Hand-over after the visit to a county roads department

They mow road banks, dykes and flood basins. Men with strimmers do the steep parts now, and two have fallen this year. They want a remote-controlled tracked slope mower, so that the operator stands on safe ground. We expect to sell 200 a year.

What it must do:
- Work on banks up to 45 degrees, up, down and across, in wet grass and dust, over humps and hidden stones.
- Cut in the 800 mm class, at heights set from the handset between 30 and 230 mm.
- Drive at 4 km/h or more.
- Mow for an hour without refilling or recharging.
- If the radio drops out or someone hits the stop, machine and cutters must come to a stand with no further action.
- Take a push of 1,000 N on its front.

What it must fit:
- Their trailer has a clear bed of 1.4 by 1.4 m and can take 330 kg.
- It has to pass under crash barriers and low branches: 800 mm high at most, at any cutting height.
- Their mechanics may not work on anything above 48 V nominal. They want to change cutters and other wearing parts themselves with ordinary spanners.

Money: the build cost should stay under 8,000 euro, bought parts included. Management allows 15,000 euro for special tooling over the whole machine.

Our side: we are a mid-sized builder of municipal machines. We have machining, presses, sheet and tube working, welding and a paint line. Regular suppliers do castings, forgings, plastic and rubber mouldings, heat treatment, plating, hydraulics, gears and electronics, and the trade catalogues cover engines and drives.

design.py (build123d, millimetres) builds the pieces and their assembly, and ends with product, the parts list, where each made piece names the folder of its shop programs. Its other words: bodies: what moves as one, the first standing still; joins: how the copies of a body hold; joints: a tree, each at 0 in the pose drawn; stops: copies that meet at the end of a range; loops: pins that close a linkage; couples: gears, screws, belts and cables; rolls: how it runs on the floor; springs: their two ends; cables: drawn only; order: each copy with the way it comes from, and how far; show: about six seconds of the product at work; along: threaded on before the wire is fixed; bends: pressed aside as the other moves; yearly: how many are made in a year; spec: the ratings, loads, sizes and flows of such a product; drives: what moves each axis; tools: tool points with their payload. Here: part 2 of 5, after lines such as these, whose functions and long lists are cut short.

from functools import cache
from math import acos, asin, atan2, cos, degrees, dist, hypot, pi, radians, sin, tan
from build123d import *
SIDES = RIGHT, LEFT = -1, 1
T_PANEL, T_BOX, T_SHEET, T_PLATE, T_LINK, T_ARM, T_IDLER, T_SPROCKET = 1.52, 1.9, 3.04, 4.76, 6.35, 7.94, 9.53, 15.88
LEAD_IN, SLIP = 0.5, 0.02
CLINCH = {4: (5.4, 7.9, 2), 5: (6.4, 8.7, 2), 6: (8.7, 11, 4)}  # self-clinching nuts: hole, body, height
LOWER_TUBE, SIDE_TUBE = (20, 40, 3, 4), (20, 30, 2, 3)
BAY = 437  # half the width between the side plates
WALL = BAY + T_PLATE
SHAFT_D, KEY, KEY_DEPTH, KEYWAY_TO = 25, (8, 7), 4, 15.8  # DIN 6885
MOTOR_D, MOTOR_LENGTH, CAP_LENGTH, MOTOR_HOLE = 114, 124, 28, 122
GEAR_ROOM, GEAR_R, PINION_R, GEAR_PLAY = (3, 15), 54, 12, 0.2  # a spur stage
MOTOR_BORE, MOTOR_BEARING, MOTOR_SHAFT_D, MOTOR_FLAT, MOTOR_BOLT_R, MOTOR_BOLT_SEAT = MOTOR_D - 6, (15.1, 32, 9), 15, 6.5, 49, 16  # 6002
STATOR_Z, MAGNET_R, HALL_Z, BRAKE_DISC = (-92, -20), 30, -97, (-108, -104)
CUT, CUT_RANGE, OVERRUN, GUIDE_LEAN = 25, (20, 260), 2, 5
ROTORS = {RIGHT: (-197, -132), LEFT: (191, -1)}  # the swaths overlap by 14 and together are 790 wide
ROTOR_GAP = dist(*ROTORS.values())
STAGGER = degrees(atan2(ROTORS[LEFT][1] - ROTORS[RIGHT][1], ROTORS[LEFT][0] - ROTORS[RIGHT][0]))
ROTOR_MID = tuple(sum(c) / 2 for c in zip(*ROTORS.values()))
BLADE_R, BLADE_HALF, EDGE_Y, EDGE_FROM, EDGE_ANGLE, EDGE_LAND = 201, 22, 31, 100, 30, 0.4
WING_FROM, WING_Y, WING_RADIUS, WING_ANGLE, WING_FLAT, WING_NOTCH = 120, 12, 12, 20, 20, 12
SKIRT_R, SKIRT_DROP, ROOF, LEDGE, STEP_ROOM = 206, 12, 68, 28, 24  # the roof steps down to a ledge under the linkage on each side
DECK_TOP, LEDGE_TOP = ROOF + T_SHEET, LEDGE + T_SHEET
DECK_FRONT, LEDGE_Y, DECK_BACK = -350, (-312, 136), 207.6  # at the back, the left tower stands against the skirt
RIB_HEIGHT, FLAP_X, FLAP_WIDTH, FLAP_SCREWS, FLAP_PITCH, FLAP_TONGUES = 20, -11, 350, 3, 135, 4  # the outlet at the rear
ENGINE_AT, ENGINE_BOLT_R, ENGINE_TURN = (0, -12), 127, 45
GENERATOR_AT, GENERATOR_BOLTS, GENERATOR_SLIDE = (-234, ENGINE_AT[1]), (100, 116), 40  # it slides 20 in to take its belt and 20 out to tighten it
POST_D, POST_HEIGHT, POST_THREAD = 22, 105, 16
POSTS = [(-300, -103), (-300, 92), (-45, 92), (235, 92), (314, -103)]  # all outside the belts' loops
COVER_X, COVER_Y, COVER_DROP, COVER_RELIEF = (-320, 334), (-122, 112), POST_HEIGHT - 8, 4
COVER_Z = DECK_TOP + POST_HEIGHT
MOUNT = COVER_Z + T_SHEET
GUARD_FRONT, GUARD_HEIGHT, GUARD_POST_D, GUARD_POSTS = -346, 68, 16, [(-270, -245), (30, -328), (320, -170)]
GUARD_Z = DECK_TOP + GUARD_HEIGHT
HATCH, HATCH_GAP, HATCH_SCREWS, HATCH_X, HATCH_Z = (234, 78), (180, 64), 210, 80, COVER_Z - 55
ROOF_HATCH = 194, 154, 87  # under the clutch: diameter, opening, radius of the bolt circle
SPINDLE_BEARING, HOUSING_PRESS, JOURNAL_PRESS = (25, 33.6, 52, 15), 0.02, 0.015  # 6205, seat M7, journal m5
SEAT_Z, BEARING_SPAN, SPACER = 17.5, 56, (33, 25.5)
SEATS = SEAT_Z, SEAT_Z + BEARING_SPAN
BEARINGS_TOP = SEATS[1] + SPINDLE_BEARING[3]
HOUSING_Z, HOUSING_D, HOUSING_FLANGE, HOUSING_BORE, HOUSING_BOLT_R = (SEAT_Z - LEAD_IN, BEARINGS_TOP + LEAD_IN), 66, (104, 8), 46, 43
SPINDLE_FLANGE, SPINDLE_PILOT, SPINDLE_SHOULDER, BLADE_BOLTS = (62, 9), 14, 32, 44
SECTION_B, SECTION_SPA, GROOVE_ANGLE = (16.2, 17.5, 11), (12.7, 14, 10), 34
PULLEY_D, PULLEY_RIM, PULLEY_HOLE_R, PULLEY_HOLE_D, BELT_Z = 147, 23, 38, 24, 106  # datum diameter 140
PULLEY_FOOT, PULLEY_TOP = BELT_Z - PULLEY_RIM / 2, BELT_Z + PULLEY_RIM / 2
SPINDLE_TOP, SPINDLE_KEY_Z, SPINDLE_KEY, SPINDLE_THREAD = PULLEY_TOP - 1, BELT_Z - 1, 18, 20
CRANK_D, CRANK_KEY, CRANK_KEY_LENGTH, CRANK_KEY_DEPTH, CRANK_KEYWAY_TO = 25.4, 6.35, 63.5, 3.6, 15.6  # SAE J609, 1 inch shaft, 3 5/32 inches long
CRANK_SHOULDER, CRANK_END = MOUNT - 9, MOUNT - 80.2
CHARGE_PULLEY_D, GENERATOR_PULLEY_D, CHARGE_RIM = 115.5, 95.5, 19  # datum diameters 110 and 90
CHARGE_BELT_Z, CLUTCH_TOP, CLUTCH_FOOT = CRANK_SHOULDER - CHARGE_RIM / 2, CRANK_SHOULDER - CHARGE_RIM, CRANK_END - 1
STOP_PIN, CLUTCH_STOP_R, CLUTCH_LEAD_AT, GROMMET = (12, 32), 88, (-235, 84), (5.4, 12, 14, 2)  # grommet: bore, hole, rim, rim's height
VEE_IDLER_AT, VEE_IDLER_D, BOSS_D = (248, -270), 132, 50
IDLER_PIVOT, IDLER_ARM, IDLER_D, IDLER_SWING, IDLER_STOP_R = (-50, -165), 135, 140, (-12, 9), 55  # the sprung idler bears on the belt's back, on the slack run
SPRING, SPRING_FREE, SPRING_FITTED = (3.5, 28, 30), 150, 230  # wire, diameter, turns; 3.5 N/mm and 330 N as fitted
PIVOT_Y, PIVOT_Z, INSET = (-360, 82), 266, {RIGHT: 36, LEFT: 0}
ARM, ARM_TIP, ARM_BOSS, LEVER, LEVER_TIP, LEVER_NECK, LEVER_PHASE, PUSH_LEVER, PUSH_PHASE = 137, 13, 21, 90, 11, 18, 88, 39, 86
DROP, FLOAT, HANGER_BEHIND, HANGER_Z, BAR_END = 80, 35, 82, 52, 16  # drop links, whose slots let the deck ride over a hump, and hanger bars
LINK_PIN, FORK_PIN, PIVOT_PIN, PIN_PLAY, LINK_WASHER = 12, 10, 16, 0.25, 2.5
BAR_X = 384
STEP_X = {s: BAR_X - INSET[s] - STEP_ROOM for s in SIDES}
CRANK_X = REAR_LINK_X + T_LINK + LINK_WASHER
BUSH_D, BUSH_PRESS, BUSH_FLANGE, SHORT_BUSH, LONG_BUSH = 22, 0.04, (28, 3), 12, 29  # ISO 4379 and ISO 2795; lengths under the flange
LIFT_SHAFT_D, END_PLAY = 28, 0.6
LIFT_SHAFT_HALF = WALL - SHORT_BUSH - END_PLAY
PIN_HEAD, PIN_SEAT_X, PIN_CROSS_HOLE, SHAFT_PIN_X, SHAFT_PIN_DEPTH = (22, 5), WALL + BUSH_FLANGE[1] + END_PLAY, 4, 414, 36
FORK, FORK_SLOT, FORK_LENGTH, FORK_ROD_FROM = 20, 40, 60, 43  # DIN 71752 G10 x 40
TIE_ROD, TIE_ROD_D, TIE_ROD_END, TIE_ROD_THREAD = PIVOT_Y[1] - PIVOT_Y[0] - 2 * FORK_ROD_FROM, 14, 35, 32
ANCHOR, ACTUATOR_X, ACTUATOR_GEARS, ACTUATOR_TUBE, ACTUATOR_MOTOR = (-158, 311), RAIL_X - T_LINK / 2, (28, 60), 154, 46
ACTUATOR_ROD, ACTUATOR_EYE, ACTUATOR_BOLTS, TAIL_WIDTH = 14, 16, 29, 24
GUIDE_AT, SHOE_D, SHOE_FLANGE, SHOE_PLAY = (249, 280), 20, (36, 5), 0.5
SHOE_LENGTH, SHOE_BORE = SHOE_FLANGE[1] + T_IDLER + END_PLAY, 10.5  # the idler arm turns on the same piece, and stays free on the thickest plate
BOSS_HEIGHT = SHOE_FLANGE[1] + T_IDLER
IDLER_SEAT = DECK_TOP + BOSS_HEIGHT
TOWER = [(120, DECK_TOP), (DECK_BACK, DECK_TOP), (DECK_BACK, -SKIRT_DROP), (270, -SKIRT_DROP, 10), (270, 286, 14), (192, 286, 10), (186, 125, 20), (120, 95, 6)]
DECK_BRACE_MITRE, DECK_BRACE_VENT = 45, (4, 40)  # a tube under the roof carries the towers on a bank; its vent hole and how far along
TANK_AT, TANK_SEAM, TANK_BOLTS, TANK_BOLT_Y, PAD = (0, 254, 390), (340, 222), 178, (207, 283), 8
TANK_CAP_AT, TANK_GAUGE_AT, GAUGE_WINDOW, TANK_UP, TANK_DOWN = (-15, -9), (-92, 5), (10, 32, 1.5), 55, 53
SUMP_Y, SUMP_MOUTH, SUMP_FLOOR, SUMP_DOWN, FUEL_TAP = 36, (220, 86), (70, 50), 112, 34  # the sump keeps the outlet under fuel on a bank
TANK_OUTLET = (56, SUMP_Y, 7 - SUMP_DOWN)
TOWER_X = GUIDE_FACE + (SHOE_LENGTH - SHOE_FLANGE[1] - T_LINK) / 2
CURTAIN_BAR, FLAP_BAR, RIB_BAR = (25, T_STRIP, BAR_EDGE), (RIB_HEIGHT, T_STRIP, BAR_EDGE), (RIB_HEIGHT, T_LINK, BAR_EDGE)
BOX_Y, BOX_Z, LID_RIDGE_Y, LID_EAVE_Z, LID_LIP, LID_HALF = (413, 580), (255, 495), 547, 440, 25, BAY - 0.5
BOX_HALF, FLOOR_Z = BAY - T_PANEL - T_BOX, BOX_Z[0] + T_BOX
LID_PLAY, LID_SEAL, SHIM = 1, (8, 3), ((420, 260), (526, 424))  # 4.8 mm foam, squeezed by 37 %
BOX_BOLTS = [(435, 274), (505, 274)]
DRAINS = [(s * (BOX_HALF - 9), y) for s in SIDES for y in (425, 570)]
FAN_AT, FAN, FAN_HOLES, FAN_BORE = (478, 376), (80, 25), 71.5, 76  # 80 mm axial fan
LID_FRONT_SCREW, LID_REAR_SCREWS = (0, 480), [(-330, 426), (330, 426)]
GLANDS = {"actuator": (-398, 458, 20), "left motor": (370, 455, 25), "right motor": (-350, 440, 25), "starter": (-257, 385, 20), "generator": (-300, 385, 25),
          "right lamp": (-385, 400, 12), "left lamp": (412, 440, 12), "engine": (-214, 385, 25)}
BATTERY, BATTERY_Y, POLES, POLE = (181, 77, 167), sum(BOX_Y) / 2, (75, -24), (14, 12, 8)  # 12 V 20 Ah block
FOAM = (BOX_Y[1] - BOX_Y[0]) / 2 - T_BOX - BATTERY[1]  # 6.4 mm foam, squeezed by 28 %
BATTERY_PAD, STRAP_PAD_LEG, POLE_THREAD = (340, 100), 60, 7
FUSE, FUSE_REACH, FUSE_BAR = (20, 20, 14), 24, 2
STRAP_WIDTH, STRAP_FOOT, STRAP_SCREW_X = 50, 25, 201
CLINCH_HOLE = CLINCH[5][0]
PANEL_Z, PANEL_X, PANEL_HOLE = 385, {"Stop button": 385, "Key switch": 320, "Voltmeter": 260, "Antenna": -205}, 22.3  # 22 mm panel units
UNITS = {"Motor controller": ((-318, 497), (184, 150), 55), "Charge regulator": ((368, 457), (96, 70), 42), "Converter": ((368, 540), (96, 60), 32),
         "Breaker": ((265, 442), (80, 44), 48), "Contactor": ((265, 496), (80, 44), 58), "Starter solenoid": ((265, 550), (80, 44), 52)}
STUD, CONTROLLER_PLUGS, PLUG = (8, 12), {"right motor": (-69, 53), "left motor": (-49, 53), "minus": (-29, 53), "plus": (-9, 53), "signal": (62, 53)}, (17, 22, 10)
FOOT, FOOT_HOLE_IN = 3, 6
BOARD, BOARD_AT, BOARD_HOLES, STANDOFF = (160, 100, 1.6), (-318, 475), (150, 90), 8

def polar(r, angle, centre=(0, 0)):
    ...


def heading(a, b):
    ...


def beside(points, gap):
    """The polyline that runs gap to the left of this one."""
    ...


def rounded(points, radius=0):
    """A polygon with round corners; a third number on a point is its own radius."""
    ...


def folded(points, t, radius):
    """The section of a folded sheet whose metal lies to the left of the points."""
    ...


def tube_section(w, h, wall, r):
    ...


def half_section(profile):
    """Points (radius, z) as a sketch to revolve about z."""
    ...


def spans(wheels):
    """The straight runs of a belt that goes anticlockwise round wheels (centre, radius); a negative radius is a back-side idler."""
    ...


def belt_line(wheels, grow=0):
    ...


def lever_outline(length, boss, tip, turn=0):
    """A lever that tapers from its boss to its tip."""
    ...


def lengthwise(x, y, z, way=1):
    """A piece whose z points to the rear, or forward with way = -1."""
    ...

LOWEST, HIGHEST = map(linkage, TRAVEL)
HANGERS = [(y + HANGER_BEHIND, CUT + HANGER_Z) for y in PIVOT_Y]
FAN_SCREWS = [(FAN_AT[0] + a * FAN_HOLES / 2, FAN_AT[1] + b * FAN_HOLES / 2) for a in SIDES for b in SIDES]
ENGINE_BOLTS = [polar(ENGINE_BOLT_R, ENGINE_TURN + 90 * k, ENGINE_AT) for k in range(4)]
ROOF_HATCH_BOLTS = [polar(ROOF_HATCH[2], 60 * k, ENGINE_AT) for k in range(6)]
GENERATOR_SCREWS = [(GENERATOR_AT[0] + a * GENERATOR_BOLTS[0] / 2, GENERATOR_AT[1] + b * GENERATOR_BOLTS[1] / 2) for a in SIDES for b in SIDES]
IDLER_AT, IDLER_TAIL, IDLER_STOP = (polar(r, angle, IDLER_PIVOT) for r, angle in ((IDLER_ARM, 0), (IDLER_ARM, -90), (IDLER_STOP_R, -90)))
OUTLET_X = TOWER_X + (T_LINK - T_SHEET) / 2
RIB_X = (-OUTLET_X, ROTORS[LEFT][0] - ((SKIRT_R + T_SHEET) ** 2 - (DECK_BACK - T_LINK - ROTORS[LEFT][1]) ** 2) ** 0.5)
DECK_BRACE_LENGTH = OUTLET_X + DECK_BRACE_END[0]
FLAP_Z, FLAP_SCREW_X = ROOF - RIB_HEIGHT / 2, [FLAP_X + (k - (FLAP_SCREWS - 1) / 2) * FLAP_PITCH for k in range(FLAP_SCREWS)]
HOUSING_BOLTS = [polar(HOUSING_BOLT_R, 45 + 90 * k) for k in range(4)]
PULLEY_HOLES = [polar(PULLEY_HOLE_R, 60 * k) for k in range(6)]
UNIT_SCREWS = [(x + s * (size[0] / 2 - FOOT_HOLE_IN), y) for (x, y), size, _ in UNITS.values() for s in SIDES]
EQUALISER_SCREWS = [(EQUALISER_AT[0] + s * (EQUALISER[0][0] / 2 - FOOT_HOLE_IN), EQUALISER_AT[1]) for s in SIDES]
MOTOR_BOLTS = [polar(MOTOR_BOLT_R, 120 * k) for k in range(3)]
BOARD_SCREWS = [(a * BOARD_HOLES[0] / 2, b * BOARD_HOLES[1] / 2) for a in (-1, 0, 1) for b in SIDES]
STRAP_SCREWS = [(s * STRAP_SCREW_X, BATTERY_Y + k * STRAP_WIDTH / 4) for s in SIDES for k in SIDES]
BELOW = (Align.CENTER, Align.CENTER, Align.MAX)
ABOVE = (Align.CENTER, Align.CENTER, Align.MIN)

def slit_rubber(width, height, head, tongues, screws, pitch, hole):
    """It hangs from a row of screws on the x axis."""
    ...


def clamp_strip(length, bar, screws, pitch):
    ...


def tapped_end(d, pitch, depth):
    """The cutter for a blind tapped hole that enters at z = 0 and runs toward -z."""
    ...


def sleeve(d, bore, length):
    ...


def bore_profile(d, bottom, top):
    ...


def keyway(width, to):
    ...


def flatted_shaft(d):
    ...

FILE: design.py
def make_motor_rotor():
    """Magnet drum and brake disc."""
    r, tail, (low, top), disc = MOTOR_SHAFT_D / 2, 1 - MOTOR_LENGTH - MOTOR_BEARING[2], STATOR_Z, BRAKE_DISC
    with BuildPart() as rotor:
        revolve(half_section([(0, 0), (r, 0), (r, top), (MAGNET_R, top), (MAGNET_R, low), (r, low), (r, disc[1]), (40, disc[1]), (40, disc[0]), (r, disc[0]), (r, tail), (0, tail)]))
        extrude(flatted_shaft(MOTOR_SHAFT_D), GEAR_ROOM[1] - 1)
    return rotor.part


def make_motor_cap():
    """The cast end; it stands on z = 0."""
    r, seat = MOTOR_D / 2 + 2.5, MOTOR_BEARING[1] / 2
    with BuildPart() as cap:
        revolve(half_section([(seat, 0), (r, 0), (r, 7), (r - 1.5, 8), (r - 1.5, 11), (r, 12), (r, 19), (r - 4, 23), (r - 10, 23), (r - 12, 20), (20, 20), (17, CAP_LENGTH),
                              (0, CAP_LENGTH), (0, MOTOR_BEARING[2]), (seat, MOTOR_BEARING[2])]))
        with Locations((0, 0, 20)), PolarLocations(33, 6, 30):
            Box(32, 3, 3, align=ABOVE)
        with Locations(*[(*at, CAP_LENGTH) for at in MOTOR_BOLTS]):
            CounterBoreHole(2.75, 5, CAP_LENGTH - MOTOR_BOLT_SEAT)
    return cap.part


# Deck lift
def make_lift_shaft():
    """Bored at both ends for the pivot pins, which dowels lock to it."""
    with BuildPart() as shaft:
        Cylinder(LIFT_SHAFT_D / 2, 2 * LIFT_SHAFT_HALF)
        r, drilled, floor = PIVOT_PIN / 2, PIVOT_PIN / 2 - 0.25, LIFT_SHAFT_HALF - SHAFT_PIN_DEPTH
        for flip in (0, 180):
            revolve(Rot(flip, 0, 0) * half_section([(0, LIFT_SHAFT_HALF), (r + LEAD_IN, LIFT_SHAFT_HALF), (r, LIFT_SHAFT_HALF - LEAD_IN), (r, floor), (drilled, floor),
                                                     (0, floor - 0.6 * drilled)]), mode=Mode.SUBTRACT)
        with Locations(*[Pos(0, 0, s * SHAFT_PIN_X) * Rot(0, 90, 0) for s in SIDES]):
            Hole(PIN_CROSS_HOLE / 2)
    return shaft.part


def lift_plate(t, arms):
    """A plate on the lift shaft's diameter, with arms of (length, angle, pin)."""
    with BuildPart() as plate:
        with BuildSketch():
            Circle(ARM_BOSS)
            for length, turn, _ in arms:
                if length == LEVER:
                    add(lever_outline(length / 2, ARM_BOSS, LEVER_NECK / 2, turn))  # wider toward the boss, for a jammed deck
                    Rectangle(length, LEVER_NECK, turn, align=(Align.MIN, Align.CENTER))
                    with Locations(polar(length, turn)):
                        Circle(LEVER_TIP)
                else:
                    add(lever_outline(length, ARM_BOSS, ARM_TIP if length == ARM else LEVER_TIP, turn))
        extrude(amount=t)
        Hole(LIFT_SHAFT_D / 2 + 0.1)
        for length, turn, pin in arms:
            with Locations(polar(length, turn)):
                Hole((pin + PIN_PLAY) / 2)
    return plate.part


def make_lift_arm():
    return lift_plate(T_ARM, [(ARM, 0, LINK_PIN)])


def make_tie_lever():
    return lift_plate(T_ARM, [(LEVER, 0, FORK_PIN)])


def make_push_lever():
    return lift_plate(T_PLATE, [(PUSH_LEVER, 0, FORK_PIN)])


def make_bell_crank():
    return lift_plate(T_ARM, [(ARM, 0, LINK_PIN), (LEVER, LEVER_PHASE, FORK_PIN)])


CRANK_HUBS = {s: WALL - LONG_BUSH - END_PLAY - CRANK_X + INSET[s] for s in SIDES}
PIVOT_CLIP = 3.5
# Pivot pins: length under the head, and the cross hole's distance from it
CRANK_PINS = {s: (PIN_SEAT_X - CRANK_X + INSET[s] + 6.5, PIN_SEAT_X - CRANK_X + INSET[s] + 2) for s in SIDES}
SHAFT_PIN = (PIN_SEAT_X - LIFT_SHAFT_HALF + SHAFT_PIN_DEPTH - 4, PIN_SEAT_X - SHAFT_PIN_X)
PIN_D = PIVOT_PIN - 0.08


def make_left_crank_hub():
    return sleeve(LIFT_SHAFT_D, PIVOT_PIN, CRANK_HUBS[LEFT])


def make_right_crank_hub():
    return sleeve(LIFT_SHAFT_D, PIVOT_PIN, CRANK_HUBS[RIGHT])


def headed_pin(d, length, hole_at, hole, head):
    """The head stands on z = 0 and the shank points to -z; the cross hole lies along x."""
    r, (head_d, head_h) = d / 2, head
    with BuildPart() as pin:
        revolve(half_section([(0, -length), (r - 1, -length), (r, 1 - length), (r, 0), (head_d / 2, 0), (head_d / 2, head_h - 1), (head_d / 2 - 1, head_h), (0, head_h)]))
        with Locations(Pos(0, 0, -hole_at) * Rot(0, 90, 0)):
            Hole(hole / 2)
    return pin.part


def make_shaft_pin():
    return headed_pin(PIN_D, *SHAFT_PIN, PIN_CROSS_HOLE, PIN_HEAD)


def make_left_crank_pin():
    return headed_pin(PIN_D, *CRANK_PINS[LEFT], PIN_CROSS_HOLE, PIN_HEAD)


def make_right_crank_pin():
    return headed_pin(PIN_D, *CRANK_PINS[RIGHT], PIN_CROSS_HOLE, PIN_HEAD)


def make_drop_link():
    """Drawn about its round hole. The deck hangs by the far end of the slot, and can rise by its length."""
    with BuildPart() as link:
        with BuildSketch():
            with Locations((DROP / 2, 0)):
                SlotCenterToCenter(DROP, 2 * ARM_TIP)
            with Locations((DROP - FLOAT / 2, 0)):
                SlotCenterToCenter(FLOAT, LINK_PIN + PIN_PLAY, mode=Mode.SUBTRACT)
        extrude(amount=T_LINK)
        Hole((LINK_PIN + PIN_PLAY) / 2)
    return link.part


def make_tie_rod():
    r, end = TIE_ROD_D / 2, [(0, 0), (4, 0), (5, 1), (5, TIE_ROD_END)]
    half = [*end, (r - LEAD_IN, TIE_ROD_END), (r, TIE_ROD_END + LEAD_IN)]
    with BuildPart() as rod:
        revolve(half_section(half + [(x, TIE_ROD - z) for x, z in half[::-1]]))
    return rod.part


def make_guide_shoe():
    flange, r = SHOE_FLANGE[0] / 2, SHOE_D / 2
    with BuildPart() as shoe:
        revolve(half_section([(SHOE_BORE / 2, 0), (flange, 0), (flange, SHOE_FLANGE[1] - LEAD_IN), (flange - LEAD_IN, SHOE_FLANGE[1]), (r, SHOE_FLANGE[1]),
                              (r, SHOE_LENGTH - LEAD_IN), (r - LEAD_IN, SHOE_LENGTH), (SHOE_BORE / 2, SHOE_LENGTH)]))
    return shoe.part


def make_actuator_body():
    """Drawn about its tail pin, x along the rod, the motor toward -y. Four tie bolts hold the end cap on the tube."""
    (back, front), cap = ACTUATOR_GEARS, ACTUATOR_TUBE - 8
    with BuildPart() as body:
        with BuildSketch(Plane.YZ.offset(back)):
            RectangleRounded(36, 38, 6)
            with Locations((-22, 0)):
                Rectangle(44, 34)
            with Locations((-ACTUATOR_MOTOR, 0)):
                Circle(26)
        extrude(amount=front - back)
        for x in (front - 15, front - 6):
            with BuildSketch(Plane.YZ.offset(x)):
                with Locations((-ACTUATOR_MOTOR, 0)):
                    Circle(27.5)
            extrude(amount=4)
        with BuildSketch(Plane.YZ.offset(front)):
            RectangleRounded(26, 26, 8)
            with GridLocations(ACTUATOR_BOLTS, ACTUATOR_BOLTS, 2, 2):
                Circle(3)
        extrude(amount=cap - front)
        for x, length in ((front, 8), (cap, 4)):
            with BuildSketch(Plane.YZ.offset(x)):
                RectangleRounded(37, 37, 4)
            extrude(amount=length)
        with BuildSketch(Plane.YZ.offset(cap)):
            Circle(11)
            with GridLocations(ACTUATOR_BOLTS, ACTUATOR_BOLTS, 2, 2):
                RegularPolygon(3.8, 6)
        extrude(amount=ACTUATOR_TUBE - cap)
        with BuildSketch():
            Circle(11)
            Rectangle(back + 1, 22, align=(Align.MIN, Align.CENTER))
        extrude(amount=TAIL_WIDTH / 2, both=True)
        Box(30, 30, T_LINK + 0.6, mode=Mode.SUBTRACT)
        Hole(FORK_PIN / 2 + 0.05)
        with BuildSketch(Plane.YZ.offset(front)):
            Circle(ACTUATOR_ROD / 2 + 0.05)
        extrude(amount=ACTUATOR_TUBE, mode=Mode.SUBTRACT)
    return body.part


def make_actuator_motor():
    with BuildPart() as motor:
        revolve(half_section([(0, 0), (25, 0), (25, 8), (24, 9), (24, 60), (25, 61), (25, 70, 3), (10, 72), (9, 77), (0, 77)]))
    return motor.part


def make_actuator_rod():
    """Drawn about its eye."""
    with BuildPart() as rod:
        with BuildSketch(Plane.YZ):
            Circle(ACTUATOR_ROD / 2)
        extrude(amount=ACTUATOR_GEARS[1] + 1 - LOWEST[4])
        Cylinder(10, ACTUATOR_EYE)
        Hole(FORK_PIN / 2 + 0.05)
    return rod.part


def make_fork():
    """Drawn about its pin; the thread lies toward +x."""
    with BuildPart() as fork:
        extrude(rounded([(-12, -FORK / 2, 7), (FORK_SLOT + 6, -FORK / 2, 2), (FORK_SLOT + 6, FORK / 2, 2), (-12, FORK / 2, 7)]), FORK / 2, both=True)
        with BuildSketch(Plane.YZ.offset(FORK_SLOT)):
            Circle(9)
        extrude(amount=FORK_LENGTH - FORK_SLOT)
        Box(2 * FORK_SLOT, FORK, FORK / 2, mode=Mode.SUBTRACT)
        Hole(FORK_PIN / 2 + 0.05)
        with BuildSketch(Plane.YZ.offset(FORK_SLOT)):
            Circle(5)
        extrude(amount=FORK_LENGTH, mode=Mode.SUBTRACT)
    return fork.part


# Deck
def make_deck_top():
    right, left = (s * (STEP_X[s] - T_SHEET) for s in SIDES)
    section = folded([(-BAY, LEDGE), (right, LEDGE), (right, ROOF), (left, ROOF), (left, LEDGE), (BAY, LEDGE)], T_SHEET, T_SHEET)
    aprons = [((right + 7, DECK_FRONT), (left - 7, 0)), ((INSET[RIGHT] - BAR_X - T_ARM, LEDGE_Y[0]), (BAR_X + T_ARM, LEDGE_Y[1])), ((-TOWER_X - 2 * T_LINK, 0), (ROTORS[LEFT][0], DECK_BACK))]
    with BuildPart() as top:
        with BuildSketch():
            with Locations(ROTOR_MID):
                SlotCenterToCenter(ROTOR_GAP, 2 * (SKIRT_R + T_SHEET), STAGGER)
            for (x0, y0), (x1, y1) in aprons:
                add(rounded([(x0, y0), (x1, y0), (x1, y1), (x0, y1)], 4))
        extrude(amount=DECK_TOP)
        extrude(Plane.XZ * section, BAY, both=True, mode=Mode.INTERSECT)
        with Locations(*ROTORS.values()):
            Hole(HOUSING_D / 2 + 0.15)
            with Locations(*HOUSING_BOLTS):
                Hole(4.5)
        for places, d in ((POSTS, 9), ([IDLER_PIVOT], SHOE_BORE), ([ENGINE_AT], ROOF_HATCH[1]), (ROOF_HATCH_BOLTS, CLINCH[6][0])):
            with Locations(*places):
                Hole(d / 2)
    return top.part


def skirt(side, run):
    outside, wall = SKIRT_R + T_SHEET, STEP_X[side] - T_SHEET - side * ROTORS[side][0]
    with BuildPart() as strip:
        with BuildSketch(Plane.XY.offset(-SKIRT_DROP)):
            Circle(outside)
            Circle(SKIRT_R, mode=Mode.SUBTRACT)
            Rectangle(outside, 2 * outside, align=(Align.MAX, Align.CENTER), mode=Mode.SUBTRACT)
            add(folded([(0, -SKIRT_R), *run], T_SHEET, T_SHEET))
        extrude(amount=ROOF + SKIRT_DROP)
        for x, z in ((wall, LEDGE), (wall - T_SHEET, ROOF - T_SHEET)):
            half = degrees(acos(x / outside))
            revolve(Rot(0, 0, -STAGGER - half) * half_section([(SKIRT_R - 1, z), (outside + 1, z), (outside + 1, DECK_TOP), (SKIRT_R - 1, DECK_TOP)]), revolution_arc=2 * half, mode=Mode.SUBTRACT)
    return strip.part


def make_deck_skirt():
    """Round the left blade and along the front."""
    return skirt(LEFT, [(-ROTOR_GAP, -SKIRT_R)])


def make_outlet_skirt():
    x, y = polar(SKIRT_R, 90 + STAGGER, ROTORS[RIGHT])
    straight = (-OUTLET_X - x) / cos(radians(STAGGER))
    corner = (-straight, -SKIRT_R)
    return skirt(RIGHT, [corner, polar(DECK_BACK - y - straight * sin(radians(STAGGER)), 270 - STAGGER, corner)])


def make_deck_rib():
    with BuildPart() as rib:
        with BuildSketch(Plane.YZ.offset(RIB_X[0])):
            with Locations((ROOF, 0)):
                RectangleRounded(*RIB_BAR, align=(Align.MAX, Align.MIN))
        extrude(amount=RIB_X[1] - RIB_X[0])
        with Locations(*[(x, FLAP_Z) for x in FLAP_SCREW_X]):
            Hole(3)
    return rib.part


def make_deck_brace():
    """It lies flat under the toes of both guide towers, square on the outlet's wall and mitred to the left skirt."""
    (height, width, wall, _), (vent, vent_at) = SIDE_TUBE, DECK_BRACE_VENT
    with BuildPart() as brace:
        extrude(tube_section(*SIDE_TUBE), DECK_BRACE_LENGTH + width)
        split(bisect_by=Plane(Pos(0, 0, DECK_BRACE_LENGTH) * Rot(DECK_BRACE_MITRE, 0, 0)), keep=Keep.BOTTOM)
        with Locations(Pos(-height / 2, 0, vent_at) * Rot(0, -90, 0)):
            Cylinder(vent / 2, 2 * wall, align=BELOW, mode=Mode.SUBTRACT)
    return brace.part


def make_outlet_flap():
    """Clippings push it open, and it stops stones at any height of cut."""
    return slit_rubber(FLAP_WIDTH, ROOF + SKIRT_DROP, RIB_HEIGHT / 2, FLAP_TONGUES, FLAP_SCREWS, FLAP_PITCH, 6.6)


def make_flap_strip():
    return clamp_strip(FLAP_WIDTH, FLAP_BAR, FLAP_SCREWS, FLAP_PITCH)


def make_hanger_bar():
    front, rear, top = HANGERS[0][0] - BAR_END, HANGERS[1][0] + BAR_END, HANGER_Z + BAR_END
    with BuildPart() as bar:
        extrude(rounded([(front, LEDGE_TOP, 5), (rear, LEDGE_TOP, 5), (rear, top), (front, top)], BAR_END - 1), T_ARM)
        with Locations(*[(y, HANGER_Z) for y, _ in HANGERS]):
            Hole((LINK_PIN + PIN_PLAY) / 2)
    return bar.part


def make_guide_tower():
    shoe = (GUIDE_AT[0], GUIDE_AT[1] - CUT)
    with BuildPart() as tower:
        extrude(rounded(TOWER), T_LINK)
        with BuildSketch():
            with Locations(polar((LOWEST[0] + HIGHEST[0]) / 2, 270 - GUIDE_LEAN, shoe)):
                SlotCenterToCenter(HIGHEST[0] - LOWEST[0], SHOE_D + SHOE_PLAY, 90 - GUIDE_LEAN)
        extrude(amount=T_LINK, mode=Mode.SUBTRACT)
    return tower.part


def tapped_post(d, height, size, pitch):
    with BuildPart() as post:
        Cylinder(d / 2, height, align=ABOVE)
        with Locations((0, 0, height)):
            add(tapped_end(size, pitch, POST_THREAD), mode=Mode.SUBTRACT)
    return post.part


def make_post():
    return tapped_post(POST_D, POST_HEIGHT, 8, 1.25)


def make_guard_post():
    return tapped_post(GUARD_POST_D, GUARD_HEIGHT, 6, 1)


def make_idler_boss():
    """It spreads the fixed idler's load over the roof."""
    return make_ring(10, BOSS_D, BOSS_HEIGHT)


def make_spring_post():
    return make_ring(8, POST_D, BOSS_HEIGHT)


def make_stop_pin():
    return make_ring(0, *STOP_PIN)


def pan(y, t, drops):
    """A sheet as wide as the belt cover, with its front, left, rear and right edges folded down by so much."""
    bend, (x0, x1), (y0, y1) = 2 * t, COVER_X, y
    flat = [(x0 + bend, y0 + bend), (x1 - bend, y0 + bend), (x1 - bend, y1 - bend), (x0 + bend, y1 - bend)]
    with BuildPart() as sheet:
        extrude(rounded(flat), t)
        for a, b, drop in zip(flat, flat[1:] + flat[:1], drops):
            if drop:
                way = heading(a, b)
                start = Plane((*polar(COVER_RELIEF, way, a), 0), x_dir=(*polar(1, way - 90), 0), z_dir=(*polar(-1, way), 0))
                extrude(start * folded([(bend, -drop), (bend, t), (-1, t)], t, t), 2 * COVER_RELIEF - dist(a, b))
    return sheet.part


def make_belt_cover():
    """The engine's plate. Its flanges guard the belts; the front one is short, so that hands reach the clutch once the belt guard is off."""
    with BuildPart() as cover:
        add(pan(COVER_Y, T_SHEET, (COVER_Z - GUARD_Z, COVER_DROP, COVER_DROP, COVER_DROP)))
        for places, d in (([ENGINE_AT], 64), (ENGINE_BOLTS, 11), (GENERATOR_SCREWS, CLINCH[6][0]), ([CLUTCH_LEAD_AT], GROMMET[1])):
            with Locations(*places):
                Hole(d / 2)
        with BuildSketch():
            with Locations(GENERATOR_AT):
                SlotCenterToCenter(GENERATOR_SLIDE, GENERATOR_PULLEY_D + 2.5)
        extrude(amount=T_SHEET, mode=Mode.SUBTRACT)
        with BuildSketch(Plane.XZ.offset(-COVER_Y[1])):
            with Locations((HATCH_X, -COVER_DROP)):
                RectangleRounded(HATCH_GAP[0], 2 * HATCH_GAP[1], 8)
            with Locations((HATCH_X, HATCH_Z - COVER_Z)), GridLocations(HATCH_SCREWS, 0, 2, 1):
                Circle(CLINCH_HOLE / 2)
        extrude(amount=T_SHEET, mode=Mode.SUBTRACT)
    return cover.part


def make_belt_guard():
    """It covers the right pulley, both idlers and the spring."""
    drop = GUARD_HEIGHT - 4
    with BuildPart() as guard:
        add(pan((GUARD_FRONT, COVER_Y[0]), T_PANEL, (drop, drop, 0, drop)))
        with Locations(*GUARD_POSTS):
            Hole(3.3)
    return guard.part


def make_belt_hatch():
    """Behind it a hand reaches the clutch and the left pulley."""
    with BuildPart() as hatch:
        with BuildSketch():
            RectangleRounded(*HATCH, 6)
        extrude(amount=T_PANEL)
        with GridLocations(HATCH_SCREWS, 0, 2, 1):
            Hole(2.75)
    return hatch.part


def make_spindle_housing():
    r, flange, (low, top), collar = HOUSING_D / 2, HOUSING_FLANGE[0] / 2, HOUSING_Z, ROOF - HOUSING_FLANGE[1]
    seat, waist, shoulder = (SPINDLE_BEARING[2] - HOUSING_PRESS) / 2, HOUSING_BORE / 2, SEAT_Z + SPINDLE_BEARING[3]
    outside = [(r - 1, low), (r, low + 1), (r, collar), (flange - 1, collar), (flange, collar + 1), (flange, ROOF), (r, ROOF), (r, top - 1), (r - 1, top)]
    inside = [(seat + LEAD_IN, top), (seat, top - LEAD_IN), (seat, SEATS[1]), (waist, SEATS[1]), (waist, shoulder), (seat, shoulder), (seat, low + LEAD_IN), (seat + LEAD_IN, low)]
    with BuildPart() as housing:
        revolve(half_section(outside + inside))
        with Locations(*HOUSING_BOLTS):
            Hole(4.5)
    return housing.part


def make_housing_ring():
    """Welded on the roof, it takes the bolts of a housing that comes from below."""
    with BuildPart() as ring:
        Cylinder(HOUSING_FLANGE[0] / 2, T_ARM, align=ABOVE)
        Hole(HOUSING_D / 2 + 0.5)
        with Locations(*HOUSING_BOLTS):
            Hole(4)
    return ring.part


def make_roof_hatch():
    """With it off, the clutch comes down off its shaft and lets the generator belt through."""
    with BuildPart() as hatch:
        Cylinder(ROOF_HATCH[0] / 2, T_SHEET, align=ABOVE)
        with PolarLocations(ROOF_HATCH[2], len(ROOF_HATCH_BOLTS)):
            Hole(3.3)
    return hatch.part


def make_bearing_spacer():
    return sleeve(*SPACER, BEARING_SPAN - SPINDLE_BEARING[3])


def make_pulley_spacer():
    return sleeve(*SPACER, PULLEY_FOOT - BEARINGS_TOP)

def make_spindle():
    pilot, flange, shoulder, back = SPINDLE_PILOT / 2, SPINDLE_FLANGE[0] / 2, SPINDLE_SHOULDER / 2, T_PLATE + SPINDLE_FLANGE[1]
    journal, r = (SHAFT_D + JOURNAL_PRESS) / 2, (SHAFT_D - SLIP) / 2
    with BuildPart() as spindle:
        revolve(half_section([(0, 0.5), (pilot - LEAD_IN, 0.5), (pilot, 1), (pilot, T_PLATE), (flange, T_PLATE), (flange, back - LEAD_IN), (flange - LEAD_IN, back), (shoulder, back),
                              (shoulder, SEAT_Z), (journal, SEAT_Z), (journal, BEARINGS_TOP), (r, BEARINGS_TOP + 1), (r, SPINDLE_TOP - 1), (r - 1, SPINDLE_TOP), (0, SPINDLE_TOP)]))
        with Locations(Pos(SHAFT_D / 2 - KEY_DEPTH, 0, SPINDLE_KEY_Z) * Rot(0, 90, 0)):
            add(make_key(*KEY, SPINDLE_KEY), mode=Mode.SUBTRACT)
        with Locations((0, 0, SPINDLE_TOP)):
            add(tapped_end(10, 1.5, SPINDLE_THREAD), mode=Mode.SUBTRACT)
        with GridLocations(BLADE_BOLTS, 0, 2, 1):
            Hole(4)
    return spindle.part


def make_blade():
    """It turns clockwise seen from above; each end has a ground edge in front and a wing behind."""
    tip = (BLADE_R**2 - (WING_Y + WING_FLAT + 7) ** 2) ** 0.5
    reach = (BLADE_R**2 - EDGE_Y**2) ** 0.5
    end = [(EDGE_FROM - 14, -BLADE_HALF), (EDGE_FROM, -EDGE_Y), (reach, -EDGE_Y), (tip, WING_Y - 8), (tip, WING_Y), (WING_FROM, WING_Y),
           (WING_FROM, WING_Y - 8, 5), (WING_FROM - WING_NOTCH, WING_Y - 8, 5), (WING_FROM - 3 * WING_NOTCH, BLADE_HALF, 10)]
    knee = (WING_Y + (WING_RADIUS + T_PLATE) * tan(radians(WING_ANGLE / 2)), 0)
    wing = folded([(WING_Y - 1, 0), knee, polar(knee[0] - WING_Y + WING_FLAT, WING_ANGLE, knee)], T_PLATE, WING_RADIUS)
    bevel = rounded([(-EDGE_Y, EDGE_LAND), ((T_PLATE - EDGE_LAND) / tan(radians(EDGE_ANGLE)) - EDGE_Y, T_PLATE), (-EDGE_Y, T_PLATE)])
    with BuildPart() as blade:
        extrude(rounded(end + [(-x, -y, *r) for x, y, *r in end]), T_PLATE)
        for turn in (0, 180):
            extrude(Rot(0, 0, turn) * (Plane.YZ.offset(WING_FROM) * wing), tip - WING_FROM)
            extrude(Rot(0, 0, turn) * (Plane.YZ * bevel), BLADE_R, mode=Mode.SUBTRACT)
        Hole(SPINDLE_PILOT / 2 + 0.15)
        with GridLocations(BLADE_BOLTS, 0, 2, 1):
            Hole(4.25)
    return blade.part


def vee(d, z, section, filled=False):
    """The outline of a groove, or of the belt that lies in it, from below."""
    width, depth = section[0], section[1 + filled]
    r, narrow = d / 2, width / 2 - depth * tan(radians(GROOVE_ANGLE / 2))
    return [(r, z - width / 2), (r - depth, z - narrow), (r - depth, z + narrow), (r, z + width / 2)]


def pulley_rim(d, z, width, section):
    r, low, top = d / 2, z - width / 2, z + width / 2
    return [(r - LEAD_IN, low), (r, low + LEAD_IN), *vee(d, z, section), (r, top - LEAD_IN), (r - LEAD_IN, top)]


def make_spindle_pulley():
    with BuildPart() as pulley:
        revolve(half_section(pulley_rim(PULLEY_D, BELT_Z, PULLEY_RIM, SECTION_B) + bore_profile(SHAFT_D, PULLEY_FOOT, PULLEY_TOP)))
        extrude(keyway(KEY[0], KEYWAY_TO), PULLEY_TOP, mode=Mode.SUBTRACT)
        with Locations(*PULLEY_HOLES):
            Hole(PULLEY_HOLE_D / 2)
    return pulley.part


def make_engine_pulley():
    """It drives the generator whenever the engine runs."""
    with BuildPart() as pulley:
        revolve(half_section(pulley_rim(CHARGE_PULLEY_D, CHARGE_BELT_Z, CHARGE_RIM, SECTION_SPA) + bore_profile(CRANK_D, CLUTCH_TOP, CRANK_SHOULDER)))
        extrude(keyway(CRANK_KEY, CRANK_KEYWAY_TO), CRANK_SHOULDER, mode=Mode.SUBTRACT)
    return pulley.part


CLUTCH_HUB_R, CLUTCH_FACE = 20, PULLEY_TOP + 15


def make_clutch_pulley():
    # Hub, rotor, armature and pulley as one, as they turn when the clutch is engaged
    plates = [(40, PULLEY_TOP), (40, PULLEY_TOP + 2), (66, PULLEY_TOP + 2), (66, CLUTCH_FACE), (CLUTCH_HUB_R, CLUTCH_FACE),
              (CLUTCH_HUB_R, CLUTCH_TOP - 1.7), (CLUTCH_HUB_R + 4, CLUTCH_TOP - 1.7), (CLUTCH_HUB_R + 4, CLUTCH_TOP)]
    with BuildPart() as pulley:
        revolve(half_section([(42, CLUTCH_FOOT), (45, PULLEY_FOOT), *pulley_rim(PULLEY_D, BELT_Z, PULLEY_RIM, SECTION_B), *plates, *bore_profile(CRANK_D, CLUTCH_FOOT, CLUTCH_TOP)]))
        extrude(keyway(CRANK_KEY, CRANK_KEYWAY_TO), CLUTCH_TOP, mode=Mode.SUBTRACT)
    return pulley.part


def make_clutch_coil():
    """The part that stands still; its fork lies loosely on the stop pin. Without current, springs press the armature on a brake shoe."""
    low, top = CLUTCH_FACE + 0.3, CLUTCH_TOP - 2
    with BuildPart() as coil:
        with Locations((0, 0, low)):
            Cylinder(62, top - low, align=ABOVE)
        with BuildSketch(Plane.XY.offset(top)):
            Rectangle(CLUTCH_STOP_R + 12, 30, align=(Align.MIN, Align.CENTER))
            with Locations((CLUTCH_STOP_R + 10, 0)):
                SlotCenterToCenter(24, STOP_PIN[0] + 0.4, mode=Mode.SUBTRACT)
        extrude(amount=-3)
        Hole(CLUTCH_HUB_R + 0.05)
    return coil.part


# The blade belt leaves the clutch slack, and runs over the sprung idler, the left pulley, the fixed idler and the right pulley; it wraps the clutch by 147 degrees
BLADE_BELT = [(ENGINE_AT, PULLEY_D / 2), (ROTORS[RIGHT], PULLEY_D / 2), (VEE_IDLER_AT, VEE_IDLER_D / 2), (ROTORS[LEFT], PULLEY_D / 2), (IDLER_AT, -IDLER_D / 2)]
CHARGE_BELT = [(ENGINE_AT, CHARGE_PULLEY_D / 2), (GENERATOR_AT, GENERATOR_PULLEY_D / 2)]


def make_v_belt(wheels, section):
    start, _, way = spans(wheels)[0]
    with BuildPart() as belt:
        sweep(Plane((*start, 0), x_dir=(*polar(1, way - 90), 0), z_dir=(*polar(-1, way), 0)) * rounded(vee(0, 0, section, True)), belt_line(wheels))
    return belt.part


def make_idler_arm():
    """Drawn about its pivot. The idler is bolted on from above, the spring pulls the tail, and a pin in the slot ends the swing."""
    with BuildPart() as arm:
        with BuildSketch():
            for turn in (0, -90):
                add(lever_outline(IDLER_ARM, 26, 15, turn))
            with Locations((0, -IDLER_STOP_R)):
                Circle(28)
            SlotArc(CenterArc((0, 0), IDLER_STOP_R, -90 - IDLER_SWING[1], IDLER_SWING[1] - IDLER_SWING[0], mode=Mode.PRIVATE), STOP_PIN[0] + PIN_PLAY, mode=Mode.SUBTRACT)
        extrude(amount=T_IDLER)
        for at, d in (((0, 0), SHOE_D + PIN_PLAY), ((IDLER_ARM, 0), 10), ((0, -IDLER_ARM), 8)):
            with Locations(at):
                Hole(d / 2)
    return arm.part


IDLER_TOP = 9


def make_idler_sleeve():
    """The fixed part of an idler, about the belt's middle."""
    low = IDLER_SEAT - BELT_Z
    with BuildPart() as inner:
        revolve(half_section([(5.25, low), (14, low), (14, -6.1), (9, -6.1), (9, 6.1), (12, 6.1), (12, IDLER_TOP), (5.25, IDLER_TOP)]))
    return inner.part


def idler_wheel(rim):
    """A pressed wheel with this outer half of its section, round its bearing."""
    web = [(rim[-1][0], 1.5), (24, 1.5), (24, 6), (9.05, 6)]
    with BuildPart() as wheel:
        revolve(half_section([*[(r, -z) for r, z in web[::-1]], *[(r, -z) for r, z in rim[::-1]], *rim, *web]))
    return wheel.part


def make_idler_wheel():
    r = IDLER_D / 2
    return idler_wheel([(r, 10), (r + 6, 11.5), (r + 6, 13), (r - 2, 12)])


def make_vee_idler_wheel():
    (floor, narrow), (r, wide) = vee(VEE_IDLER_D, 0, SECTION_B)[2:]
    return idler_wheel([(floor, narrow), (r, wide), (r, wide + 2), (floor - 2, narrow + 1.5)])


def make_idler_spring():
    """As fitted: along x, from the inside of one eye to the inside of the other."""
    wire, d, turns = SPRING
    r, eye = (d - wire) / 2, d / 2 - wire
    start, length = eye + r, SPRING_FITTED - 2 * (eye + r)
    with BuildPart() as spring:
        with BuildLine() as path:
            Helix(length / turns, length, r, (start, 0, 0), (1, 0, 0))
        coil = path.wire()
        with BuildSketch(Plane(coil @ 0, z_dir=coil % 0)):
            Circle(wire / 2)
        sweep(path=coil, is_frenet=True)
        for x, way in ((eye, 1), (SPRING_FITTED - eye, -1)):
            with Locations((x, 0, 0)):
                Torus(r, wire / 2)
            with Locations((x + way * r, 0, r / 2)):  # the bend from coil to eye is a straight leg
                Cylinder(0.55 * wire, r + 1.1 * wire)
    return spring.part


GENERATOR_FOOT = 8


def make_generator():
    with BuildPart() as case:
        with BuildSketch():
            RectangleRounded(GENERATOR_BOLTS[0] + GENERATOR_SLIDE + 18, GENERATOR_BOLTS[1] + 18, 10)
            with GridLocations(*GENERATOR_BOLTS, 2, 2):
                SlotCenterToCenter(GENERATOR_SLIDE, 6.6, mode=Mode.SUBTRACT)
        extrude(amount=GENERATOR_FOOT)
        with BuildSketch(Plane.XY.offset(GENERATOR_FOOT)):
            Circle(52)
            with PolarLocations(53, 24):
                Rectangle(6, 4)
        extrude(amount=100)
        with Locations((0, 0, 10)):
            Cylinder(36.5, 88, align=ABOVE, mode=Mode.SUBTRACT)
        Cylinder(10.05, 104, align=ABOVE, mode=Mode.SUBTRACT)
    return case.part


def make_generator_rotor():
    """With the pulley that the generator is sold with."""
    z, half = CHARGE_BELT_Z - MOUNT, CHARGE_RIM / 2
    with BuildPart() as rotor:
        revolve(half_section([(0, z - half), *pulley_rim(GENERATOR_PULLEY_D, z, CHARGE_RIM, SECTION_SPA), (10, z + half), (10, 10.2), (36, 10.2), (36, 97.8), (10, 97.8), (10, 103), (0, 103)]))
    return rotor.part


def make_grommet():
    (bore, hole, rim), height = (d / 2 for d in GROMMET[:3]), GROMMET[3]
    with BuildPart() as grommet:
        revolve(half_section([(bore, -height), (rim, -height), (rim, 0), (hole, 0), (hole, T_SHEET), (rim, T_SHEET), (rim, T_SHEET + height), (bore, T_SHEET + height)]))
    return grommet.part


# Engine: drawn about the crankshaft, mounting face at z = 0
SHROUD_Z, SHOULDER_Z, SCREEN_Z, SCREEN_R, RING_R = 128, 220, 238, 95, 109
DIPSTICK_AT, DIPSTICK_TOP, STARTER_AT, STARTER_Z, FILTER_AT = (-163, 55), 192, (-160, 106), 44, (-146, -62)
BORE_Z, CARBURETTOR, HARNESS_AT, REGULATOR_AT = 68, (170, 85, 75), (-183, 55, 135), (-140, 8, 84)
CRANK_KEY_Z = (CRANK_END + CRANK_SHOULDER) / 2


def make_engine_block():
    # The cylinder points to the left, where it can rise between the top rails
    with BuildPart() as block:
        Cylinder(92, SHROUD_Z, align=ABOVE)
        with BuildSketch():
            with PolarLocations(ENGINE_BOLT_R - 30, 4, ENGINE_TURN):
                SlotCenterToCenter(60, 28)
        extrude(amount=20)
        with PolarLocations(ENGINE_BOLT_R, 4, ENGINE_TURN):
            Cylinder(5, 18, align=ABOVE, mode=Mode.SUBTRACT)
        with Locations((140, 0, BORE_Z)):
            Box(130, 92, 92)
            with Locations((10, 0, 0)), GridLocations(13, 0, 9, 1):
                Box(4, 112, 112)
        with BuildSketch(Plane.YZ.offset(205)):
            with Locations((0, BORE_Z)):
                RectangleRounded(100, 100, 22)
        extrude(amount=45, taper=8)
        with Locations((180, -60, BORE_Z), (CARBURETTOR[0], 45, CARBURETTOR[2])):
            Box(30, 32, 30)
        with Locations((*DIPSTICK_AT, 50)):
            Cylinder(11, DIPSTICK_TOP - 50, align=ABOVE)
            with Locations(Rot(0, 0, heading(DIPSTICK_AT, (0, 0)))):
                Box(90, 22, 22, align=(Align.MIN, Align.CENTER, Align.MIN))
        with Locations(HARNESS_AT):
            Box(22, 24, 26)
        for at, top in ((STARTER_AT, STARTER_Z), (FILTER_AT, 36)):
            with Locations(Location((*at, top), heading(at, (0, 0)))):
                Cylinder(28, 14, align=BELOW)
                Box(110, 44, 14, align=(Align.MIN, Align.CENTER, Align.MAX))
        with Locations(REGULATOR_AT):
            Box(60, 30, 8, align=(Align.MIN, Align.CENTER, Align.MAX))
        Hole(17.55)
    return block.part


def make_engine_regulator():
    with BuildPart() as regulator:
        Box(32, 52, 16, align=ABOVE)
        with GridLocations(0, 8, 1, 7):
            Box(32, 2.5, 26, align=ABOVE)
    return regulator.part


def make_oil_filter():
    with BuildPart() as can:
        revolve(half_section([(0, 0), (32, 0), (32, 6), (31, 7), (31, 60, 6), (22, 60), (20, 57), (0, 57)]))
    return can.part


def make_engine_plug():
    with BuildPart() as plug:
        Box(9, 12, 22, align=ABOVE)
        Box(7, 9, 34, align=ABOVE)
    return plug.part


def make_choke_lever():
    with BuildPart() as lever:
        extrude(rounded([(0, -4), (20, -11, 3), (20, 11, 3), (0, 4)]), 8)
    return lever.part


def make_crankshaft():
    """With its flywheel and fan."""
    r, end, shoulder = CRANK_D / 2, CRANK_END - MOUNT, CRANK_SHOULDER - MOUNT
    with BuildPart() as crank:
        revolve(half_section([(0, end), (r - 1, end), (r, end + 1), (r, shoulder), (17.5, shoulder), (17.5, SHROUD_Z + 0.2), (30, SHROUD_Z + 0.2), (30, 140), (90, 140), (90, 178), (24, 178), (20, 212), (0, 212)]))
        with Locations((0, 0, 178)), PolarLocations(66, 16):
            Box(44, 3, 36, rotation=(0, 0, 20), align=ABOVE)
        with Locations(Pos(r - CRANK_KEY_DEPTH, 0, CRANK_KEY_Z - MOUNT) * Rot(0, 90, 0)):
            add(make_key(CRANK_KEY, CRANK_KEY, CRANK_KEY_LENGTH), mode=Mode.SUBTRACT)
        with Locations(Pos(0, 0, end) * Rot(180, 0, 0)):
            add(tapped_end(11.11, 1.27, 24), mode=Mode.SUBTRACT)
    return crank.part


SHROUD_ROWS = [(SHROUD_Z, 272, 254, 70), (196, 266, 250, 62), (212, 258, 244, 58), (SHOULDER_Z, 244, 234, 54)]  # height, width, length, corner radius
CHOKE_AT, CHOKE_TURN = (-107, -103, 168), 225


def make_fan_shroud():
    """A square shoulder with a round collar, a duct over the cylinder and a bulge over the regulator."""
    with BuildPart() as shroud:
        for z, width, length, r in SHROUD_ROWS:
            with BuildSketch(Plane.XY.offset(z)):
                RectangleRounded(width, length, r)
        loft(ruled=True)
        revolve(half_section([(0, SHOULDER_Z), (116, SHOULDER_Z), (113, SCREEN_Z, 3), (0, SCREEN_Z)]))
        for (x, y), size, height in (((155, 0), (110, 124), 36), ((-128, -8), (40, 64), 44)):
            with BuildSketch(Plane.XY.offset(SHROUD_Z)):
                with Locations((x, y)):
                    RectangleRounded(*size, 16)
            extrude(amount=height, taper=12)
        with Locations((0, 0, SHROUD_Z + 3)):
            Cylinder(110, SHOULDER_Z - SHROUD_Z - 6, align=ABOVE, mode=Mode.SUBTRACT)
            Cylinder(SCREEN_R, SCREEN_Z, align=ABOVE, mode=Mode.SUBTRACT)
        with Locations(Location(CHOKE_AT, CHOKE_TURN)):
            Box(20, 24, 8, align=(Align.MIN, Align.CENTER, Align.MIN), mode=Mode.SUBTRACT)
        Hole(60)
    return shroud.part


def make_fan_screen():
    with BuildPart() as screen:
        with BuildSketch():
            for k in range(9):
                Circle(SCREEN_R - 8 * k)
                Circle(SCREEN_R - 8 * k - 2.5, mode=Mode.SUBTRACT)
        extrude(amount=3)
        with BuildSketch():
            Circle(24)
            with PolarLocations(58, 20):
                Rectangle(72, 2.5)
        extrude(amount=5)
    return screen.part


def make_screen_ring():
    with BuildPart() as ring:
        revolve(half_section([(SCREEN_R, 0), (RING_R, 0), (RING_R - 1, 6, 2), (SCREEN_R, 8, 2)]))
    return ring.part


def fluted_cap(d, height, flutes, bite):
    with BuildPart() as cap:
        Cylinder(d / 2, height, align=ABOVE)
        chamfer(cap.edges().group_by(Axis.Z)[-1], 3)
        with PolarLocations(d / 2 + 2 * bite, flutes):
            Hole(3 * bite)
        with Locations((0, 0, height)):
            Cylinder(0.28 * d, 1.5, align=ABOVE)
            Cylinder(0.23 * d, 1.5, align=ABOVE, mode=Mode.SUBTRACT)
    return cap.part


def make_oil_cap():
    return fluted_cap(46, 18, 12, 1.2)


def make_starter():
    with BuildPart() as starter:
        revolve(half_section([(0, 0), (33, 0), (33, 52), (35, 53), (35, 60), (33, 61), (33, 78), (35, 79), (35, 94, 4), (27, 95), (26, 98), (14, 99), (12, 104), (0, 104)]))
    return starter.part


def make_muffler():
    """It blows forward, under the hood and toward its slots."""
    with BuildPart() as muffler:
        with Locations((190, -105, BORE_Z)):
            Box(130, 58, 104)
        fillet(muffler.edges(), 20)
        with Locations(Pos(200, -130, 40) * Rot(90, 0, 0)):
            Cylinder(12, 50, align=ABOVE)
            Cylinder(10.5, 50, align=ABOVE, mode=Mode.SUBTRACT)
    return muffler.part


def make_air_box():
    """Air filter, pulse fuel pump, and carburettor with its fuel shut-off solenoid."""
    with BuildPart() as box:
        with Locations(CARBURETTOR):
            Box(80, 48, 84)
        fillet(box.edges(), 8)
    return box.part


# Fuel tank: drawn about the middle of its seam
def tank_shell(wall):
    length, width = TANK_SEAM[0] - 20 - 2 * wall, TANK_SEAM[1] - 20 - 2 * wall
    rows = [(wall - TANK_DOWN, 40, 0), (6 - TANK_DOWN, 20, 0), (18 - TANK_DOWN, 8, 0), (0, 0, 0), (TANK_UP - 17, 8, 0), (TANK_UP - 5, 18, 14), (TANK_UP - wall, 34, 24)]
    with BuildPart() as shell:
        for z, less, slope in rows:
            with BuildSketch(Plane.XY.offset(z)):
                with Locations((slope / 2, 0)):
                    RectangleRounded(length - less - slope, width - less, 32 - less / 3)
        loft(ruled=True)
        for z, (length, width) in ((wall - SUMP_DOWN, SUMP_FLOOR), (wall - TANK_DOWN, SUMP_MOUTH)):
            with BuildSketch(Plane.XY.offset(z)):
                with Locations((0, SUMP_Y)):
                    RectangleRounded(length - 2 * wall, width - 2 * wall, 20)
        loft()
    return shell.part


def make_tank():
    """7 litres, in two drawn halves."""
    with BuildPart() as tank:
        add(tank_shell(0))
        with BuildSketch():
            RectangleRounded(*TANK_SEAM, 42)
            with Locations((0, sum(TANK_BOLT_Y) / 2 - TANK_AT[1])):
                RectangleRounded(2 * TANK_BOLTS + 24, 106, 10)
            with Locations(*[(s * TANK_BOLTS, y - TANK_AT[1]) for s in SIDES for y in TANK_BOLT_Y]):
                Circle(3.5, mode=Mode.SUBTRACT)
        extrude(amount=1, both=True)
        with BuildSketch(Plane.XY.offset(TANK_UP)):
            with Locations((TANK_CAP_AT[0] + 14, -22)):
                RectangleRounded(108, 164, 14)
            with Locations(TANK_GAUGE_AT):
                RectangleRounded(46, 104, 8)
        extrude(amount=-3, taper=45, mode=Mode.SUBTRACT)
        with Locations((*TANK_CAP_AT, TANK_UP - 3)):
            Cylinder(26, 8, align=ABOVE)
        outlet = Plane(origin=TANK_OUTLET, z_dir=(1, 0, 0))
        with Locations(outlet):
            Cylinder(6, 22, align=BELOW)
        add(tank_shell(1) & Pos(0, 0, TANK_UP - 4) * Box(400, 300, 200, align=BELOW, mode=Mode.PRIVATE), mode=Mode.SUBTRACT)
        with Locations((*TANK_CAP_AT, TANK_UP - 5)):
            Cylinder(23, 12, align=ABOVE, mode=Mode.SUBTRACT)
        with Locations(outlet):
            Cylinder(3, 24, align=BELOW, mode=Mode.SUBTRACT)
    return tank.part


def make_fuel_tap():
    """It stands on the tank's outlet at z = 0; drawn open."""
    with BuildPart() as tap:
        revolve(half_section([(0, 0), (9, 0), (9, 22), (4, 22), (4, FUEL_TAP), (0, FUEL_TAP)]))
        with Locations((0, 0, 11)):
            Box(6, 15, 6, align=(Align.CENTER, Align.MAX, Align.CENTER))
            with Locations((0, -15, 8)):
                Box(7, 4, 28)
        Hole(3)
    return tap.part


def make_fuel_cap():
    return fluted_cap(74, 22, 8, 3.5)


def make_fuel_gauge():
    with BuildPart() as gauge:
        with BuildSketch():
            RectangleRounded(30, 84, 5)
        extrude(amount=8)
        with Locations((0, 0, 8)):
            Box(*GAUGE_WINDOW, align=BELOW, mode=Mode.SUBTRACT)
            with GridLocations(0, 62, 1, 2):
                Cylinder(4.5, 2, align=ABOVE)
    return gauge.part


def make_gauge_window():
    with BuildPart() as window:
        Box(*GAUGE_WINDOW, align=BELOW)
    return window.part


# Electrical box
def make_box_tray():
    """Front wall and floor."""
    with BuildPart() as tray:
        extrude(Plane.YZ * folded([(BOX_Y[0], BOX_Z[1] - 2), (BOX_Y[0], BOX_Z[0]), (BOX_Y[1] - T_BOX, BOX_Z[0])], T_BOX, T_BOX), BOX_HALF, both=True)
        with BuildSketch(Plane.XZ.offset(-BOX_Y[0])):
            for x, z, size in GLANDS.values():
                with Locations((x, z)):
                    Circle(size / 2 + 0.25)
            with Locations(LID_FRONT_SCREW):
                Circle(CLINCH_HOLE / 2)
            with Locations(*EQUALISER_SCREWS):
                Circle(CLINCH[4][0] / 2)
        extrude(amount=-T_BOX, mode=Mode.SUBTRACT)
        for places, d in ((UNIT_SCREWS, CLINCH[4][0]), (STRAP_SCREWS, CLINCH_HOLE), (DRAINS, 6)):
            with Locations(*places):
                Hole(d / 2)
    return tray.part


def make_box_back():
    with BuildPart() as back:
        extrude(rounded([(-BOX_HALF, BOX_Z[0]), (BOX_HALF, BOX_Z[0]), (BOX_HALF, LID_EAVE_Z - 2), (-BOX_HALF, LID_EAVE_Z - 2)]), T_BOX)
        with Locations(*LID_REAR_SCREWS):
            Hole(CLINCH_HOLE / 2)
        with Locations(*[(x, PANEL_Z) for x in PANEL_X.values()]):
            Hole(PANEL_HOLE / 2)
    return back.part


LID_INSIDE = [(BOX_Y[0], BOX_Z[1]), (LID_RIDGE_Y, BOX_Z[1]), (BOX_Y[1], LID_EAVE_Z)]


def end_plate(outline, t):
    with BuildPart() as plate:
        extrude(outline, t)
        for places, d in (([FAN_AT], FAN_BORE), (FAN_SCREWS, 4.5), (BOX_BOLTS, 9)):
            with Locations(*places):
                Hole(d / 2)
    return plate.part


def make_box_end():
    """Its top edge presses into the lid's seal."""
    front, ridge, _ = beside(LID_INSIDE, -LID_SEAL[1])
    eave = (BOX_Y[1], ridge[1] + (BOX_Y[1] - ridge[0]) * tan(radians(heading(*LID_INSIDE[1:]))))
    return end_plate(rounded([(BOX_Y[0], BOX_Z[0]), front, ridge, eave, (BOX_Y[1], BOX_Z[0], 0)], 2 * T_BOX), T_BOX)


def make_box_shim():
    (y0, z0), (y1, z1) = SHIM
    return end_plate(rounded([(y0, z0), (y1, z0), (y1, z1), (y0, z1)], 4), T_PANEL)


def make_lid_seal():
    front, ridge, eave = LID_INSIDE
    with BuildPart() as seal:
        extrude(Plane.YZ * folded([polar(7, heading(eave, ridge), eave), ridge, polar(3, 0, front)], LID_SEAL[1], 1), LID_SEAL[0] / 2, both=True)
    return seal.part


def make_box_lid():
    with BuildPart() as lid:
        extrude(Plane.YZ * folded([(BOX_Y[0] - LID_PLAY, BOX_Z[1] - LID_LIP), (BOX_Y[0] - LID_PLAY, BOX_Z[1]), *LID_INSIDE[1:], (BOX_Y[1], LID_EAVE_Z - LID_LIP)], T_PANEL, T_PANEL), LID_HALF, both=True)
        for y, screws in zip(BOX_Y, ([LID_FRONT_SCREW], LID_REAR_SCREWS)):
            with Locations(*[lengthwise(x, y, z) for x, z in screws]):
                Cylinder(2.75, 4 * T_PANEL, mode=Mode.SUBTRACT)
    return lid.part


def make_battery_strap():
    leg, top = BATTERY[0] + FOAM, BATTERY[2] + FOAM
    with BuildPart() as strap:
        extrude(Plane.XZ * folded([(-leg - STRAP_FOOT, 0), (-leg, 0), (-leg, top), (leg, top), (leg, 0), (leg + STRAP_FOOT, 0)], T_BOX, T_BOX), STRAP_WIDTH / 2, both=True)
        with Locations(*[(x, y - BATTERY_Y) for x, y in STRAP_SCREWS]):
            Hole(2.75)
    return strap.part


def make_relay_board():
    with BuildPart() as board:
        Box(*BOARD, align=ABOVE)
        with Locations(*BOARD_SCREWS):
            Hole(1.6)
    return board.part


def make_battery():
    with BuildPart() as battery:
        Box(*BATTERY, align=ABOVE)
        fillet(battery.edges().filter_by(Axis.Z), 4)
        with Locations(*[(s * POLES[0], POLES[1], BATTERY[2]) for s in SIDES]):
            Box(*POLE, align=ABOVE)
            with Locations((0, 0, POLE[2])):
                Cylinder(2.5, POLE_THREAD, align=BELOW, mode=Mode.SUBTRACT)
    return battery.part


def make_battery_pad():
    with BuildPart() as pad:
        Box(*BATTERY_PAD, FOAM, align=ABOVE)
    return pad.part


def make_strap_pad():
    """It lines the strap's top and the upper part of its legs; the batteries' top is at z = 0."""
    outside, inside = BATTERY[0] + FOAM, BATTERY[0]
    half = [(inside, 0), (inside, -STRAP_PAD_LEG), (outside, -STRAP_PAD_LEG), (outside, FOAM, T_BOX)]
    with BuildPart() as pad:
        extrude(Plane.XZ * rounded(half + [(-x, *rest) for x, *rest in half[::-1]]), STRAP_WIDTH / 2, both=True)
    return pad.part


def make_terminal_fuse():
    """Its bar lies on a battery's pole at the origin."""
    with BuildPart() as fuse:
        with BuildSketch():
            with Locations((FUSE_REACH / 2, 0)):
                SlotCenterToCenter(FUSE_REACH, POLE[1])
        extrude(amount=FUSE_BAR)
        with BuildSketch():
            with Locations((FUSE_REACH, 0)):
                RectangleRounded(*FUSE[:2], 3)
        extrude(amount=FUSE[2])
        Hole(2.75)
    return fuse.part


def footed_unit(size, height, fins=0, studs=0):
    """A case on two feet, with cooling fins or terminal studs on top."""
    length, width = size
    case = length - 4 * FOOT_HOLE_IN
    with BuildPart() as unit:
        with BuildSketch():
            RectangleRounded(length, width, 4)
            with GridLocations(length - 2 * FOOT_HOLE_IN, 0, 2, 1):
                Circle(2.25, mode=Mode.SUBTRACT)
        extrude(amount=FOOT)
        with BuildSketch():
            RectangleRounded(case, width, 4)
        extrude(amount=height)
        with Locations((0, 0, height)):
            if fins:
                with GridLocations(0, width / (fins + 1), 1, fins):
                    Box(case, width / (fins + 1) - 2.5, 12, mode=Mode.SUBTRACT)
            if studs:
                with GridLocations(case / studs, 0, studs, 1):
                    Cylinder(STUD[0] / 2, STUD[1], align=ABOVE)
    return unit.part


def floor_unit(name, **top):
    return footed_unit(*UNITS[name][1:], **top)
